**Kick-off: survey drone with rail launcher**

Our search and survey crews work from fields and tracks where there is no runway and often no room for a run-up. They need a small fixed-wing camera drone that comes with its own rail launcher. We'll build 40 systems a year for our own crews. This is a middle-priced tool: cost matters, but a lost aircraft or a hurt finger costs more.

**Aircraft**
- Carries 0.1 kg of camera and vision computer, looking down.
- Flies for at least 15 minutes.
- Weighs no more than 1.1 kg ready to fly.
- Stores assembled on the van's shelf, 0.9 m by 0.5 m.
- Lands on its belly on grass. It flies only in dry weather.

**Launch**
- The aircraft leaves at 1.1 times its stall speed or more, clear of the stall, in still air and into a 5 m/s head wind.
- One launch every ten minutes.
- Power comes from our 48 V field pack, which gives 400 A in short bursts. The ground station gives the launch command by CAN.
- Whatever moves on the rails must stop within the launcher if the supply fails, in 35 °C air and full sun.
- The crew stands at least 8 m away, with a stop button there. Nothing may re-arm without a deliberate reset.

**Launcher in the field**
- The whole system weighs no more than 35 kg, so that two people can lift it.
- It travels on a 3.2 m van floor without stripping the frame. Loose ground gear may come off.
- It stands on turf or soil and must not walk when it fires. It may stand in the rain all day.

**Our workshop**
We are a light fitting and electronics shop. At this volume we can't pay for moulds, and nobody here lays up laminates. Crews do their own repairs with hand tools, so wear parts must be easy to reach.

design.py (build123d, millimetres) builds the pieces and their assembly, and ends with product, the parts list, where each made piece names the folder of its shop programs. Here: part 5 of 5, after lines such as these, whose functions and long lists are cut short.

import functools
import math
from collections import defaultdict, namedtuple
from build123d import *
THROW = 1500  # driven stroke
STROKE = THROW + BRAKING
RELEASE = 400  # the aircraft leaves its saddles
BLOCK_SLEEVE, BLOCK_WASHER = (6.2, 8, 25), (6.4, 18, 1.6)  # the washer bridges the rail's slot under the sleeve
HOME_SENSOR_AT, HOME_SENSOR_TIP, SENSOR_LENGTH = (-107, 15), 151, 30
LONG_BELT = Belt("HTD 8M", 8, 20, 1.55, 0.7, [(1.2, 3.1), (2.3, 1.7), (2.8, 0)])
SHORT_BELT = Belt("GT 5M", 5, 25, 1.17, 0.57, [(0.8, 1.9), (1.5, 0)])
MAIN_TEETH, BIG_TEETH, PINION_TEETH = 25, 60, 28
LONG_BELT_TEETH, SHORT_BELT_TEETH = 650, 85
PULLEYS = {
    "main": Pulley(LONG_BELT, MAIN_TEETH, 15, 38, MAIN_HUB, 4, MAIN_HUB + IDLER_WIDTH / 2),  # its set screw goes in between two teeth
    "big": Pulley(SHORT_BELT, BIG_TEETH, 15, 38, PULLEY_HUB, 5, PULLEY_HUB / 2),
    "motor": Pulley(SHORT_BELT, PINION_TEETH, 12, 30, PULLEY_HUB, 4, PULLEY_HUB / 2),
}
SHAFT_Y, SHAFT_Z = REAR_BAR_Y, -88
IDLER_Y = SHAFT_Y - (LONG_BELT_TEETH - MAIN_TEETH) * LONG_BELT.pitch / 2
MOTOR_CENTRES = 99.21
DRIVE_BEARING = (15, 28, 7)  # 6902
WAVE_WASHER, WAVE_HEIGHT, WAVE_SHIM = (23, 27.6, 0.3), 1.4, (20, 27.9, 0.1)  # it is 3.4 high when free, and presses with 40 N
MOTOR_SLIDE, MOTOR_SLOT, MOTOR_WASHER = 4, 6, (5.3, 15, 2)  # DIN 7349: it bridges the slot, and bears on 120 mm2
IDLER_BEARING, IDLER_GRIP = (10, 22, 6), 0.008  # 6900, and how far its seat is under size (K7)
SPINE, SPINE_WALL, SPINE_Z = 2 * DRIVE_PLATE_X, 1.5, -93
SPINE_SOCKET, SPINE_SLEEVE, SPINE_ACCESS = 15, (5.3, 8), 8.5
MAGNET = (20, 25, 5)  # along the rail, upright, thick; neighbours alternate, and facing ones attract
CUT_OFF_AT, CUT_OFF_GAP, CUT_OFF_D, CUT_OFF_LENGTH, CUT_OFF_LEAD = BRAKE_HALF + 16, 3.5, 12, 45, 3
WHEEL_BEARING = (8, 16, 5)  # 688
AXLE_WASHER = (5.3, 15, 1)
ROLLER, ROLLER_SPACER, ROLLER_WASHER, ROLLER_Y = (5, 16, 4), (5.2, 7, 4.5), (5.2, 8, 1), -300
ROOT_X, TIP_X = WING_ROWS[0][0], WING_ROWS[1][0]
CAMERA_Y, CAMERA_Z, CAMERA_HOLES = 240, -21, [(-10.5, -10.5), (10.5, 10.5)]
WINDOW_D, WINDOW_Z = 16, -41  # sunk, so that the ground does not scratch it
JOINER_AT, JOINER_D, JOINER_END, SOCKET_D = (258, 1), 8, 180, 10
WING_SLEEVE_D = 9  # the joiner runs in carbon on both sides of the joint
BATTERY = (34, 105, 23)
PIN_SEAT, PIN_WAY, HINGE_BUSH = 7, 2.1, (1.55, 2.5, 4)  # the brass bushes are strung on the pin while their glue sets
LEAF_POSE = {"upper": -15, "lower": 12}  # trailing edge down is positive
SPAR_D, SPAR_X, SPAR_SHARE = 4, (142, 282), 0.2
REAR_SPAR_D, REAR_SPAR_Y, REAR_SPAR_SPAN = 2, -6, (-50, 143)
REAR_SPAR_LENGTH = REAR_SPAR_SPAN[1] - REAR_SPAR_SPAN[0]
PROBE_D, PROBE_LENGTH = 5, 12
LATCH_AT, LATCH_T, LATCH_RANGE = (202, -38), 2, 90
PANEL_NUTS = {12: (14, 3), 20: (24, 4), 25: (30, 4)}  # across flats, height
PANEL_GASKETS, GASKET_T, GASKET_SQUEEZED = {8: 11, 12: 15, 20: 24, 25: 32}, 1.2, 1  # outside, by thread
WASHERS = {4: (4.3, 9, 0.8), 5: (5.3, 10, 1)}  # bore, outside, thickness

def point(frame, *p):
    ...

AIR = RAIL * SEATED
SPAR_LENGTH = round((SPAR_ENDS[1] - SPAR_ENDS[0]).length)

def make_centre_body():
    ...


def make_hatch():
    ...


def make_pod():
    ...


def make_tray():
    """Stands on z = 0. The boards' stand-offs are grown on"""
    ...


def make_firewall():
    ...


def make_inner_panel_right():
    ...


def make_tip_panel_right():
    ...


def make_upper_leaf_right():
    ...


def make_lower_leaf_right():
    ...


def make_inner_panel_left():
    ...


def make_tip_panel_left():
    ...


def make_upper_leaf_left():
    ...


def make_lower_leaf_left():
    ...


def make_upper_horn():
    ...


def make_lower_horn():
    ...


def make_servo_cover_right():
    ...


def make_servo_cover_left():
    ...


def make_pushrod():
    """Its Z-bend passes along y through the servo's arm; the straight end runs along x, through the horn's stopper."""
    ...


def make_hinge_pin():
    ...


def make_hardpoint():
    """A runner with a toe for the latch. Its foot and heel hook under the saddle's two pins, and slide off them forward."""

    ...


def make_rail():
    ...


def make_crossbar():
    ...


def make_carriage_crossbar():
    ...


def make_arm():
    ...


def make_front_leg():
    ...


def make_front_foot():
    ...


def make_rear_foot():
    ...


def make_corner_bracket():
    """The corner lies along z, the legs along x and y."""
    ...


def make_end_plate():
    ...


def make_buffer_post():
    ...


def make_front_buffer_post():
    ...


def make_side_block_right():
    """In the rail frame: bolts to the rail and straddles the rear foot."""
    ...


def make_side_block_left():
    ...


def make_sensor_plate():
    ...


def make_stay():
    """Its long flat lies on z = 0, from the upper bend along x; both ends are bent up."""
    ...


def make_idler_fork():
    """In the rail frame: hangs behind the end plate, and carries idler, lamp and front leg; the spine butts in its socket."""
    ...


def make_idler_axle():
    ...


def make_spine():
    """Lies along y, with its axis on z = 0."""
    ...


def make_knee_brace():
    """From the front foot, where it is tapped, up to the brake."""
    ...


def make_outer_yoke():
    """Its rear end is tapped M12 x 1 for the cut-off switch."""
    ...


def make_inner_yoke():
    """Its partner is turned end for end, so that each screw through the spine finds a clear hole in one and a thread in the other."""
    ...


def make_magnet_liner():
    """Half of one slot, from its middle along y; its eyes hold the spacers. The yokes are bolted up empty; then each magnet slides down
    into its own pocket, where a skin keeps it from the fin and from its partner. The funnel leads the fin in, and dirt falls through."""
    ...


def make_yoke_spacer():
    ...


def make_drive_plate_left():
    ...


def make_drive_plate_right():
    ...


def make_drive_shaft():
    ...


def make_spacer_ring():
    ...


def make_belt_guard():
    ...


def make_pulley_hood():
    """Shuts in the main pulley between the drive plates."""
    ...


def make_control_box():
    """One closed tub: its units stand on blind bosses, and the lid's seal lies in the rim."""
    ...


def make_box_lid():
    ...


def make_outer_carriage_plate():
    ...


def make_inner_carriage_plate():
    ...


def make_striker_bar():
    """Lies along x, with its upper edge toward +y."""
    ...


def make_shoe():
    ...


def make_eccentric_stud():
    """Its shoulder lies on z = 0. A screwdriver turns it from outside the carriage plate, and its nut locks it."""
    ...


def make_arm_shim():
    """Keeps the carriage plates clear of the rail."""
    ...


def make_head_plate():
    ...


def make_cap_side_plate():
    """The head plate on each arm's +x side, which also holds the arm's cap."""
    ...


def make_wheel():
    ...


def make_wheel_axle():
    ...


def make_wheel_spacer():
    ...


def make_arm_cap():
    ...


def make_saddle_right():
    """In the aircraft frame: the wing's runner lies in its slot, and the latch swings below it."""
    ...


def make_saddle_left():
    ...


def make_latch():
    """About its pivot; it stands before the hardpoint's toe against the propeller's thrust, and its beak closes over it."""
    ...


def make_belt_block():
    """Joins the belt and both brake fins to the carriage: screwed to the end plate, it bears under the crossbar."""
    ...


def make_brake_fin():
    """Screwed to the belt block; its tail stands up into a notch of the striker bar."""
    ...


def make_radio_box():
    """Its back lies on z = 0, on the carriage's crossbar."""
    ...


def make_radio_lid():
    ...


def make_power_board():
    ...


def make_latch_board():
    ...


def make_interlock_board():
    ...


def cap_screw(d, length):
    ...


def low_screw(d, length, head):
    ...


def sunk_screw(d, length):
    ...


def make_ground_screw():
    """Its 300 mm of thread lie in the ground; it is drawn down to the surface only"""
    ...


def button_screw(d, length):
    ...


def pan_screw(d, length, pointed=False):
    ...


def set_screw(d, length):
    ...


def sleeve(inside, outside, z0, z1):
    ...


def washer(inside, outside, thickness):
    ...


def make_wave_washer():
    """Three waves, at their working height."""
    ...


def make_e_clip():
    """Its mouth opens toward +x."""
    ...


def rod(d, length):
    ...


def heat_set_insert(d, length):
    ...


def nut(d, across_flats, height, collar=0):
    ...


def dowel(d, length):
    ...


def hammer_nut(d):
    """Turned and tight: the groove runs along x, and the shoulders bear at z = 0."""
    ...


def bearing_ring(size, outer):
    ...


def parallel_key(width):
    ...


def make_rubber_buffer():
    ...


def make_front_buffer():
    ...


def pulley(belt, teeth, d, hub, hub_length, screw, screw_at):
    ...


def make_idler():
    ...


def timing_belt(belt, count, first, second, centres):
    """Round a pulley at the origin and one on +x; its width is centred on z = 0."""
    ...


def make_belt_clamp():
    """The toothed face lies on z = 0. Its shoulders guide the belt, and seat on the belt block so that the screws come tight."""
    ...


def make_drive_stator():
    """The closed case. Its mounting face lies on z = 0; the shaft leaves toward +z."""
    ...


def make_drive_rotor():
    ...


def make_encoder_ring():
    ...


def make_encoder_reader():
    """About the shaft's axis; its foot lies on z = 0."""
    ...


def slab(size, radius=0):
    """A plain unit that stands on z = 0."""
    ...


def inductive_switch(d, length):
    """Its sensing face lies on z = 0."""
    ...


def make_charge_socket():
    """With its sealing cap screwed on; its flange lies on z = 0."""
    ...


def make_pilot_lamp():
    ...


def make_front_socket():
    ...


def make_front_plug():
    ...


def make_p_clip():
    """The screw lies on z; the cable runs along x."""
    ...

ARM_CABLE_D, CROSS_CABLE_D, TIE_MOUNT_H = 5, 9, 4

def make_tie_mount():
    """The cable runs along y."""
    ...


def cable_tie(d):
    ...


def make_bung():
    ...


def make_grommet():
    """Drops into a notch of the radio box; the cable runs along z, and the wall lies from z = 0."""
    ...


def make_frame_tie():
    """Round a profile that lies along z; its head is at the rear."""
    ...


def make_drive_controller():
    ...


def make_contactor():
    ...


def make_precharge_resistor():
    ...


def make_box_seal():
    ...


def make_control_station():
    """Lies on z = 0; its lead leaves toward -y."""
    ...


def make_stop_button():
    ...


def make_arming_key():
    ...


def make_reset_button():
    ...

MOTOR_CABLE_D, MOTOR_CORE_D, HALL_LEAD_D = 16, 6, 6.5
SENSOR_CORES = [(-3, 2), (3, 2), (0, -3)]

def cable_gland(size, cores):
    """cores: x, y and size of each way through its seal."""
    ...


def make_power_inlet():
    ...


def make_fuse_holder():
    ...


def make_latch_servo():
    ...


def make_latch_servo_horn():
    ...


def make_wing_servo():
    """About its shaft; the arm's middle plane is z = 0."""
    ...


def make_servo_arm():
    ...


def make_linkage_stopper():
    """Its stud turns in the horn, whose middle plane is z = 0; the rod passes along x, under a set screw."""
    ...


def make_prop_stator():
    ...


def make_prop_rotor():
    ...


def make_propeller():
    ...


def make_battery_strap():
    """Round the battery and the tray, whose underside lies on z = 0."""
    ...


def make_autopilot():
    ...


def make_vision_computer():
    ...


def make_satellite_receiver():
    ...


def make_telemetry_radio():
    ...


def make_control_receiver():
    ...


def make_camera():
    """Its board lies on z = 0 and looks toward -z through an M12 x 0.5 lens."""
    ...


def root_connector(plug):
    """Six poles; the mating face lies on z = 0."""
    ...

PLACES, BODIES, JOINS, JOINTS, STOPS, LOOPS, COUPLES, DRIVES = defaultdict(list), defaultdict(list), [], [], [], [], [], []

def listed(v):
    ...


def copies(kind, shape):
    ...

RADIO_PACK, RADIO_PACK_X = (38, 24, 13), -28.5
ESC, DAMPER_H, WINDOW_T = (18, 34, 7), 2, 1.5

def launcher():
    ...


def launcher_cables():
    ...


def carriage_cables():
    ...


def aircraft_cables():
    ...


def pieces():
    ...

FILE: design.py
def leaves(left_upper, left_lower, right_upper, right_lower):
    angles = {("left", "upper"): left_upper, ("left", "lower"): left_lower, ("right", "upper"): right_upper, ("right", "lower"): right_lower}
    return {f"{name} {which} leaf": angle - LEAF_POSE[which] for (name, which), angle in angles.items()}


if __name__ == "__main__":
    order, camera = launcher()
    assembly = Compound(children=[
        *copies("Centre body", make_centre_body()),  # Centre body
        *copies("Hatch", make_hatch()),  # Hatch
        *copies("Pod", make_pod()),  # Pod
        *copies("Inner panel left", make_inner_panel_left()),  # Inner panel left
        *copies("Tip panel left", make_tip_panel_left()),  # Tip panel left
        *copies("Upper leaf left", make_upper_leaf_left()),  # Upper leaf left
        *copies("Lower leaf left", make_lower_leaf_left()),  # Lower leaf left
        *copies("Inner panel right", make_inner_panel_right()),  # Inner panel right
        *copies("Tip panel right", make_tip_panel_right()),  # Tip panel right
        *copies("Upper leaf right", make_upper_leaf_right()),  # Upper leaf right
        *copies("Lower leaf right", make_lower_leaf_right()),  # Lower leaf right
        *copies("Tray", make_tray()),  # Tray
        *copies("Saddle left", make_saddle_left()),  # Saddle left
        *copies("Saddle right", make_saddle_right()),  # Saddle right
        *copies("Arm cap", make_arm_cap()),  # Arm cap
        *copies("Side block left", make_side_block_left()),  # Side block left
        *copies("Side block right", make_side_block_right()),  # Side block right
        *copies("Idler fork", make_idler_fork()),  # Idler fork
        *copies("Belt guard", make_belt_guard()),  # Belt guard
        *copies("Pulley hood", make_pulley_hood()),  # Pulley hood
        *copies("Radio box", make_radio_box()),  # Radio box
        *copies("Upper horn", make_upper_horn()),  # Upper horn
        *copies("Lower horn", make_lower_horn()),  # Lower horn
        *copies("Servo cover left", make_servo_cover_left()),  # Servo cover left
        *copies("Servo cover right", make_servo_cover_right()),  # Servo cover right
        *copies("Radio lid", make_radio_lid()),  # Radio lid
        *copies("Wheel", make_wheel()),  # Wheel
        *copies("Shoe", make_shoe()),  # Shoe
        *copies("Eccentric stud", make_eccentric_stud()),  # Eccentric stud
        *copies("Pushrod", make_pushrod()),  # Pushrod
        *copies("Hinge pin", make_hinge_pin()),  # Hinge pin
        *copies("Latch", make_latch()),  # Latch
        *copies("Wheel axle", make_wheel_axle()),  # Wheel axle
        *copies("Idler axle", make_idler_axle()),  # Idler axle
        *copies("Arm shim", make_arm_shim()),  # Arm shim
        *copies("Drive shaft", make_drive_shaft()),  # Drive shaft
        *copies("Rail", make_rail()),  # Rail
        *copies("Front leg", make_front_leg()),  # Front leg
        *copies("Front foot", make_front_foot()),  # Front foot
        *copies("Rear foot", make_rear_foot()),  # Rear foot
        *copies("Spine", make_spine()),  # Spine
        *copies("Crossbar", make_crossbar()),  # Crossbar
        *copies("Carriage crossbar", make_carriage_crossbar()),  # Carriage crossbar
        *copies("Arm", make_arm()),  # Arm
        *copies("Corner bracket", make_corner_bracket()),  # Corner bracket
        *copies("Outer carriage plate", make_outer_carriage_plate()),  # Outer carriage plate
        *copies("Inner carriage plate", make_inner_carriage_plate()),  # Inner carriage plate
        *copies("Head plate", make_head_plate()),  # Head plate
        *copies("Cap side plate", make_cap_side_plate()),  # Cap side plate
        *copies("Sensor plate", make_sensor_plate()),  # Sensor plate
        *copies("End plate", make_end_plate()),  # End plate
        *copies("Drive plate left", make_drive_plate_left()),  # Drive plate left
        *copies("Drive plate right", make_drive_plate_right()),  # Drive plate right
        *copies("Firewall", make_firewall()),  # Firewall
        *copies("Hardpoint", make_hardpoint()),  # Hardpoint
        *copies("Buffer post", make_buffer_post()),  # Buffer post
        *copies("Front buffer post", make_front_buffer_post()),  # Front buffer post
        *copies("Spacer ring", make_spacer_ring()),  # Spacer ring
        *copies("Wheel spacer", make_wheel_spacer()),  # Wheel spacer
        *copies("Belt block", make_belt_block()),  # Belt block
        *copies("Yoke spacer", make_yoke_spacer()),  # Yoke spacer
        *copies("Knee brace", make_knee_brace()),  # Knee brace
        *copies("Control box", make_control_box()),  # Control box
        *copies("Box lid", make_box_lid()),  # Box lid
        *copies("Stay", make_stay()),  # Stay
        *copies("Striker bar", make_striker_bar()),  # Striker bar
        *copies("Magnet liner", make_magnet_liner()),  # Magnet liner
        *copies("Brake fin", make_brake_fin()),  # Brake fin
        *copies("Inner yoke", make_inner_yoke()),  # Inner yoke
        *copies("Outer yoke", make_outer_yoke()),  # Outer yoke
        *copies("Power board", make_power_board()),  # Power board
        *copies("Latch board", make_latch_board()),  # Latch board
        *copies("Interlock board", make_interlock_board()),  # Interlock board
        *copies("Air-speed probe", sleeve(2, PROBE_D, 0, PROBE_LENGTH)),  # Air-speed probe
        *copies("Arming key", make_arming_key()),  # Arming key
        *copies("Autopilot", make_autopilot()),  # Autopilot
        *copies("Axle washer", washer(*AXLE_WASHER)),  # Axle washer
        *copies("Battery strap", make_battery_strap()),  # Battery strap
        *copies("Bearing 688 inner ring", bearing_ring(WHEEL_BEARING, outer=False)),  # Bearing 688 inner ring
        *copies("Bearing 688 outer ring", bearing_ring(WHEEL_BEARING, outer=True)),  # Bearing 688 outer ring
        *copies("Bearing 6900 inner ring", bearing_ring(IDLER_BEARING, outer=False)),  # Bearing 6900 inner ring
        *copies("Bearing 6900 outer ring", bearing_ring(IDLER_BEARING, outer=True)),  # Bearing 6900 outer ring
        *copies("Bearing 6902 inner ring", bearing_ring(DRIVE_BEARING, outer=False)),  # Bearing 6902 inner ring
        *copies("Bearing 6902 outer ring", bearing_ring(DRIVE_BEARING, outer=True)),  # Bearing 6902 outer ring
        *copies("Bearing shim", washer(*WAVE_SHIM)),  # Bearing shim
        *copies("Belt clamp", make_belt_clamp()),  # Belt clamp
        *copies("Big pulley", pulley(*PULLEYS["big"])),  # Big pulley
        *copies("Block sleeve", washer(*BLOCK_SLEEVE)),  # Block sleeve
        *copies("Box seal", make_box_seal()),  # Box seal
        *copies("Brake magnet", slab(MAGNET)),  # Brake magnet
        *copies("Bung", make_bung()),  # Bung
        *copies("Button screw M4x8", button_screw(4, 8)),  # Button screw M4x8
        *copies("Button screw M5x12", button_screw(5, 12)),  # Button screw M5x12
        *copies("Button screw M5x16", button_screw(5, 16)),  # Button screw M5x16
        *copies("Button screw M5x8", button_screw(5, 8)),  # Button screw M5x8
        *copies("Cable clip", make_p_clip()),  # Cable clip
        *copies("Cable gland", cable_gland(20, [(0, 0, 12)])),  # Cable gland
        *copies("Cable tie", cable_tie(ARM_CABLE_D)),  # Cable tie
        *copies("Camera", make_camera()),  # Camera

        *copies("Camera window", rod(WINDOW_D, WINDOW_T)),  # Camera window
        *copies("Cap screw M2.5x12", cap_screw(2.5, 12)),  # Cap screw M2.5x12
        *copies("Cap screw M3x16", cap_screw(3, 16)),  # Cap screw M3x16
        *copies("Cap screw M3x6", cap_screw(3, 6)),  # Cap screw M3x6
        *copies("Cap screw M3x8", cap_screw(3, 8)),  # Cap screw M3x8
        *copies("Cap screw M4x10", cap_screw(4, 10)),  # Cap screw M4x10
        *copies("Cap screw M4x55", cap_screw(4, 55)),  # Cap screw M4x55
        *copies("Cap screw M5x10", cap_screw(5, 10)),  # Cap screw M5x10
        *copies("Cap screw M5x12", cap_screw(5, 12)),  # Cap screw M5x12
        *copies("Cap screw M5x18", cap_screw(5, 18)),  # Cap screw M5x18
        *copies("Cap screw M5x30", cap_screw(5, 30)),  # Cap screw M5x30
        *copies("Cap screw M5x35", cap_screw(5, 35)),  # Cap screw M5x35
        *copies("Cap screw M5x50", cap_screw(5, 50)),  # Cap screw M5x50
        *copies("Cap screw M5x8", cap_screw(5, 8)),  # Cap screw M5x8
        *copies("Cap screw M6x12", cap_screw(6, 12)),  # Cap screw M6x12
        *copies("Cap screw M6x16", cap_screw(6, 16)),  # Cap screw M6x16
        *copies("Cap screw M6x35", cap_screw(6, 35)),  # Cap screw M6x35
        *copies("Cap screw M6x40", cap_screw(6, 40)),  # Cap screw M6x40
        *copies("Charge socket", make_charge_socket()),  # Charge socket
        *copies("Contactor", make_contactor()),  # Contactor
        *copies("Control receiver", make_control_receiver()),  # Control receiver
        *copies("Control station", make_control_station()),  # Control station
        *copies("Countersunk screw M5x55", sunk_screw(5, 55)),  # Countersunk screw M5x55
        *copies("Cut-off switch", inductive_switch(CUT_OFF_D, CUT_OFF_LENGTH)),  # Cut-off switch
        *copies("Damper", sleeve(2.3, 5, 0, DAMPER_H)),  # Damper
        *copies("Dowel pin 3x24", dowel(3, 24)),  # Dowel pin 3x24
        *copies("Drive controller", make_drive_controller()),  # Drive controller
        *copies("Drive motor rotor", make_drive_rotor()),  # Drive motor rotor
        *copies("Drive motor stator", make_drive_stator()),  # Drive motor stator
        *copies("E-clip", make_e_clip()),  # E-clip
        *copies("Encoder reader", make_encoder_reader()),  # Encoder reader
        *copies("Encoder ring", make_encoder_ring()),  # Encoder ring
        *copies("Flat screw M4x16", low_screw(4, 16, 1.5)),  # Flat screw M4x16
        *copies("Flat screw M5x14", low_screw(5, 14, 1.5)),  # Flat screw M5x14
        *copies("Flight battery", slab(BATTERY, 2)),  # Flight battery
        *copies("Frame tie", make_frame_tie()),  # Frame tie
        *copies("Front buffer", make_front_buffer()),  # Front buffer
        *copies("Front plug", make_front_plug()),  # Front plug
        *copies("Front socket", make_front_socket()),  # Front socket
        *copies("Front spar", sleeve(SPAR_D - 2, SPAR_D, 0, SPAR_LENGTH)),  # Front spar
        *copies("Fuse holder", make_fuse_holder()),  # Fuse holder
        *copies("Grommet", make_grommet()),  # Grommet
        *copies("Ground screw", make_ground_screw()),  # Ground screw
        *copies("Hammer nut M5", hammer_nut(5)),  # Hammer nut M5
        *copies("Hammer nut M6", hammer_nut(6)),  # Hammer nut M6
        *copies("Hinge bush", washer(*HINGE_BUSH)),  # Hinge bush
        *copies("Idler", make_idler()),  # Idler
        *copies("Insert M2x3", heat_set_insert(2, 3)),  # Insert M2x3
        *copies("Insert M3x4", heat_set_insert(3, 4)),  # Insert M3x4
        *copies("Insert M4x6", heat_set_insert(4, 6)),  # Insert M4x6
        *copies("Insert M5x7", heat_set_insert(5, 7)),  # Insert M5x7
        *copies("Insert M6x10", heat_set_insert(6, 10)),  # Insert M6x10
        *copies("Joiner socket", sleeve(JOINER_D + 0.1, SOCKET_D, 0, 2 * ROOT_X)),  # Joiner socket
        *copies("Large washer", washer(*BLOCK_WASHER)),  # Large washer
        *copies("Latch battery", slab(RADIO_PACK, 2)),  # Latch battery
        *copies("Latch servo case", make_latch_servo()),  # Latch servo case
        *copies("Latch servo horn", make_latch_servo_horn()),  # Latch servo horn
        *copies("Lead tie", cable_tie(CUT_OFF_LEAD)),  # Lead tie
        *copies("Linkage stopper", make_linkage_stopper()),  # Linkage stopper
        *copies("Lock nut M5", nut(5, 8, 4.7, 1.5)),  # Lock nut M5
        *copies("Long belt", timing_belt(LONG_BELT, LONG_BELT_TEETH, MAIN_TEETH, MAIN_TEETH, SHAFT_Y - IDLER_Y)),  # Long belt
        *copies("Low screw M5x12", low_screw(5, 12, 3.5)),  # Low screw M5x12
        *copies("Main pulley", pulley(*PULLEYS["main"])),  # Main pulley
        *copies("Motor gland", cable_gland(25, [(0, 0, MOTOR_CABLE_D)])),  # Motor gland
        *copies("Motor pulley", pulley(*PULLEYS["motor"])),  # Motor pulley
        *copies("Motor washer", washer(*MOTOR_WASHER)),  # Motor washer
        *copies("Nut M5", nut(5, 8, 4.7)),  # Nut M5
        *copies("Pan screw M2x4", pan_screw(2, 4)),  # Pan screw M2x4
        *copies("Panel gasket M12", washer(12, PANEL_GASKETS[12], GASKET_T)),  # Panel gasket M12
        *copies("Panel gasket M20", washer(20, PANEL_GASKETS[20], GASKET_T)),  # Panel gasket M20
        *copies("Panel gasket M25", washer(25, PANEL_GASKETS[25], GASKET_T)),  # Panel gasket M25
        *copies("Panel gasket M8", washer(8, PANEL_GASKETS[8], GASKET_T)),  # Panel gasket M8
        *copies("Panel nut M12", nut(12, *PANEL_NUTS[12])),  # Panel nut M12
        *copies("Panel nut M20", nut(20, *PANEL_NUTS[20])),  # Panel nut M20
        *copies("Panel nut M25", nut(25, *PANEL_NUTS[25])),  # Panel nut M25
        *copies("Parallel key 4", parallel_key(4)),  # Parallel key 4
        *copies("Parallel key 5", parallel_key(5)),  # Parallel key 5
        *copies("Pilot lamp", make_pilot_lamp()),  # Pilot lamp
        *copies("Power inlet", make_power_inlet()),  # Power inlet
        *copies("Precharge resistor", make_precharge_resistor()),  # Precharge resistor
        *copies("Propeller", make_propeller()),  # Propeller
        *copies("Propeller motor rotor", make_prop_rotor()),  # Propeller motor rotor
        *copies("Propeller motor stator", make_prop_stator()),  # Propeller motor stator
        *copies("Proximity switch", inductive_switch(8, SENSOR_LENGTH)),  # Proximity switch
        *copies("Rear spar", rod(REAR_SPAR_D, REAR_SPAR_LENGTH)),  # Rear spar
        *copies("Reset button", make_reset_button()),  # Reset button
        *copies("Roller inner ring", bearing_ring(ROLLER, outer=False)),  # Roller inner ring
        *copies("Roller spacer", washer(*ROLLER_SPACER)),  # Roller spacer
        *copies("Roller tyre", bearing_ring(ROLLER, outer=True)),  # Roller tyre
        *copies("Roller washer", washer(*ROLLER_WASHER)),  # Roller washer
        *copies("Root plug", root_connector(True)),  # Root plug
        *copies("Root socket", root_connector(False)),  # Root socket
        *copies("Rubber buffer", make_rubber_buffer()),  # Rubber buffer
        *copies("Satellite receiver", make_satellite_receiver()),  # Satellite receiver
        *copies("Sealing washer", washer(*WASHERS[5])),  # Sealing washer
        *copies("Sensor gland", cable_gland(20, [(x, z, 3) for x, z in SENSOR_CORES])),  # Sensor gland
        *copies("Set screw M2x3", set_screw(2, 3)),  # Set screw M2x3
        *copies("Set screw M3x4", set_screw(3, 4)),  # Set screw M3x4
        *copies("Set screw M4x6", set_screw(4, 6)),  # Set screw M4x6
        *copies("Set screw M5x8", set_screw(5, 8)),  # Set screw M5x8
        *copies("Short belt", timing_belt(SHORT_BELT, SHORT_BELT_TEETH, BIG_TEETH, PINION_TEETH, MOTOR_CENTRES)),  # Short belt
        *copies("Sleeve tie", cable_tie(CROSS_CABLE_D)),  # Sleeve tie
        *copies("Speed controller", slab(ESC, 1)),  # Speed controller
        *copies("Spine sleeve", sleeve(*SPINE_SLEEVE, 0, SPINE)),  # Spine sleeve
        *copies("Stop button", make_stop_button()),  # Stop button
        *copies("Tapping screw 2.2x6.5", pan_screw(2.2, 6.5, pointed=True)),  # Tapping screw 2.2x6.5
        *copies("Tapping screw 2.2x9.5", pan_screw(2.2, 9.5, pointed=True)),  # Tapping screw 2.2x9.5
        *copies("Tapping screw 2.9x16", pan_screw(2.9, 16, pointed=True)),  # Tapping screw 2.9x16
        *copies("Telemetry radio", make_telemetry_radio()),  # Telemetry radio
        *copies("Thin nut M12x1", nut(12, 18, 6)),  # Thin nut M12x1
        *copies("Thin nut M8x1", nut(8, 13, 4)),  # Thin nut M8x1
        *copies("Tie mount", make_tie_mount()),  # Tie mount
        *copies("Vision computer", make_vision_computer()),  # Vision computer
        *copies("Washer M4", washer(*WASHERS[4])),  # Washer M4
        *copies("Washer M5", washer(*WASHERS[5])),  # Washer M5
        *copies("Wave washer", make_wave_washer()),  # Wave washer
        *copies("Wing joiner", sleeve(JOINER_D - 2, JOINER_D, 0, 2 * JOINER_END)),  # Wing joiner
        *copies("Wing servo arm", make_servo_arm()),  # Wing servo arm
        *copies("Wing servo case", make_wing_servo()),  # Wing servo case
        *copies("Wing sleeve", sleeve(JOINER_D + 0.1, WING_SLEEVE_D, 0, JOINER_END - ROOT_X)),  # Wing sleeve
    ])
    product = {
        "name": "Tailless survey drone on its rail launcher",
        "yearly": 40,
        "pieces": pieces(),
        "bodies": dict(BODIES),
        "joins": JOINS,
        "joints": JOINTS,
        "stops": STOPS,
        "loops": LOOPS,
        "couples": COUPLES,
        # The latches hold the aircraft while its propeller is tried. Then the propeller stops and they open: its weight and its inertia
        #   keep it on the saddles' pins, and the hooks hold it down. The propeller starts again when it is free.
        # The throw takes 0.18 s and 725 N (340 A), and ends at 16.8 m/s. The aircraft leaves the saddles' ramps at 15.5 m/s, climbing at
        #   18 degrees with its chord at 24, so at 6 degrees to the air; it stalls at 12.7 m/s.
        # The magnets alone, with up to 2100 N, stop carriage, belts and rotor (5.9 kg) in 630 of the 670 mm.
        "drives": DRIVES,
        "tools": [{"on": camera, "at": listed(point(AIR, 0, CAMERA_Y, WINDOW_Z)), "payload_kg": 0.1}],
        # Launcher, 48 V from a fused field pack at the inlet, 380 A at most for a fifth of a second: inlet, contactor, drive controller,
        #   and a three-core 10 mm2 cable, 16 mm thick, through its M25 gland to the motor. The ground station commands the throw by CAN,
        #   over the inlet's signal pins.
        # Launcher, 48 V 1 A from the inlet through the fuse: the interlock board, and the controller's own supply, which is parted from its link.
        # Launcher, 48 V 0.6 A armed, behind the interlock board's two force-guided relays in series: the contactor's coil, the armed lamp
        #   through the front plug, and the precharge resistor through a diode, so that the link cannot feed back. The controller switches
        #   the coil's return on when its capacitors are charged.
        # Launcher, 24 V 0.1 A from the interlock board: each relay holds itself in through its own contacts of stop button and key, by the
        #   station's lead. Either of them drops both relays, and so contactor, precharge and enable. Only the reset button, through the
        #   contactor's mirror contact, pulls them in again. The same rail feeds the cut-off switch, by the sleeved harness.
        # The interlock board gives the controller's enable while it is armed and hears by radio that both latches are open. The cut-off
        #   switch takes the enable away at 1500 mm of the throw, without any program. The magnet brake needs no supply.
        # Launcher, 24 V 0.2 A and 5 V 0.15 A from the drive controller: the two home switches and the encoder through the sensor gland, and
        #   the motor's three Hall sensors, which commutate it from standstill, by a screened lead through a gland of its own.
        # Carriage, 7.4 V 1.4 A from its own pack, which is charged and balanced through the socket in the radio box's lid: the latch board
        #   takes its orders by radio, drives both latch servos and reads their positions through the sleeved cables on the arms.
        # Aircraft, 11.1 V 18 A and 25 A peak from the flight battery: two XT60 plugs and the power board's shunt, the speed controller,
        #   three phase leads to the propeller motor.
        # Aircraft, 5 V 3 A from the power board: autopilot and vision computer, 2 A in all. The autopilot drives the speed controller; it
        #   reads the pitot hose, GNSS receiver, telemetry radio and control receiver. The camera hangs on the vision computer.
        # Aircraft, 5 V 5 A from the power board's second regulator, by an XT30 plug: the autopilot's separate servo rail, and through the
        #   root plugs the four wing servos, 3.7 A when all start together.
        "cables": launcher_cables() + carriage_cables() + aircraft_cables(),
        "order": order,
        "show": [
            {"move": {**leaves(-40, 40, -40, 40), "left latch": LATCH_RANGE, "right latch": LATCH_RANGE}, "seconds": 0.6},
            {"move": {**leaves(-19, -18, 18, 19), "propeller": 720}, "seconds": 0.6},
            {"move": {**leaves(18, 19, -19, -18), "propeller": 1440}, "seconds": 0.6},
            {"move": {**leaves(-6, -5, -6, -5), "left latch": 0, "right latch": 0}, "seconds": 0.7},
            {"move": {"throw": THROW}, "seconds": 2},
            {"move": {"throw": STROKE, "release": RELEASE, "propeller": 4320}, "seconds": 1.5},
        ],
        "spec": {"grams": 25000},
    }
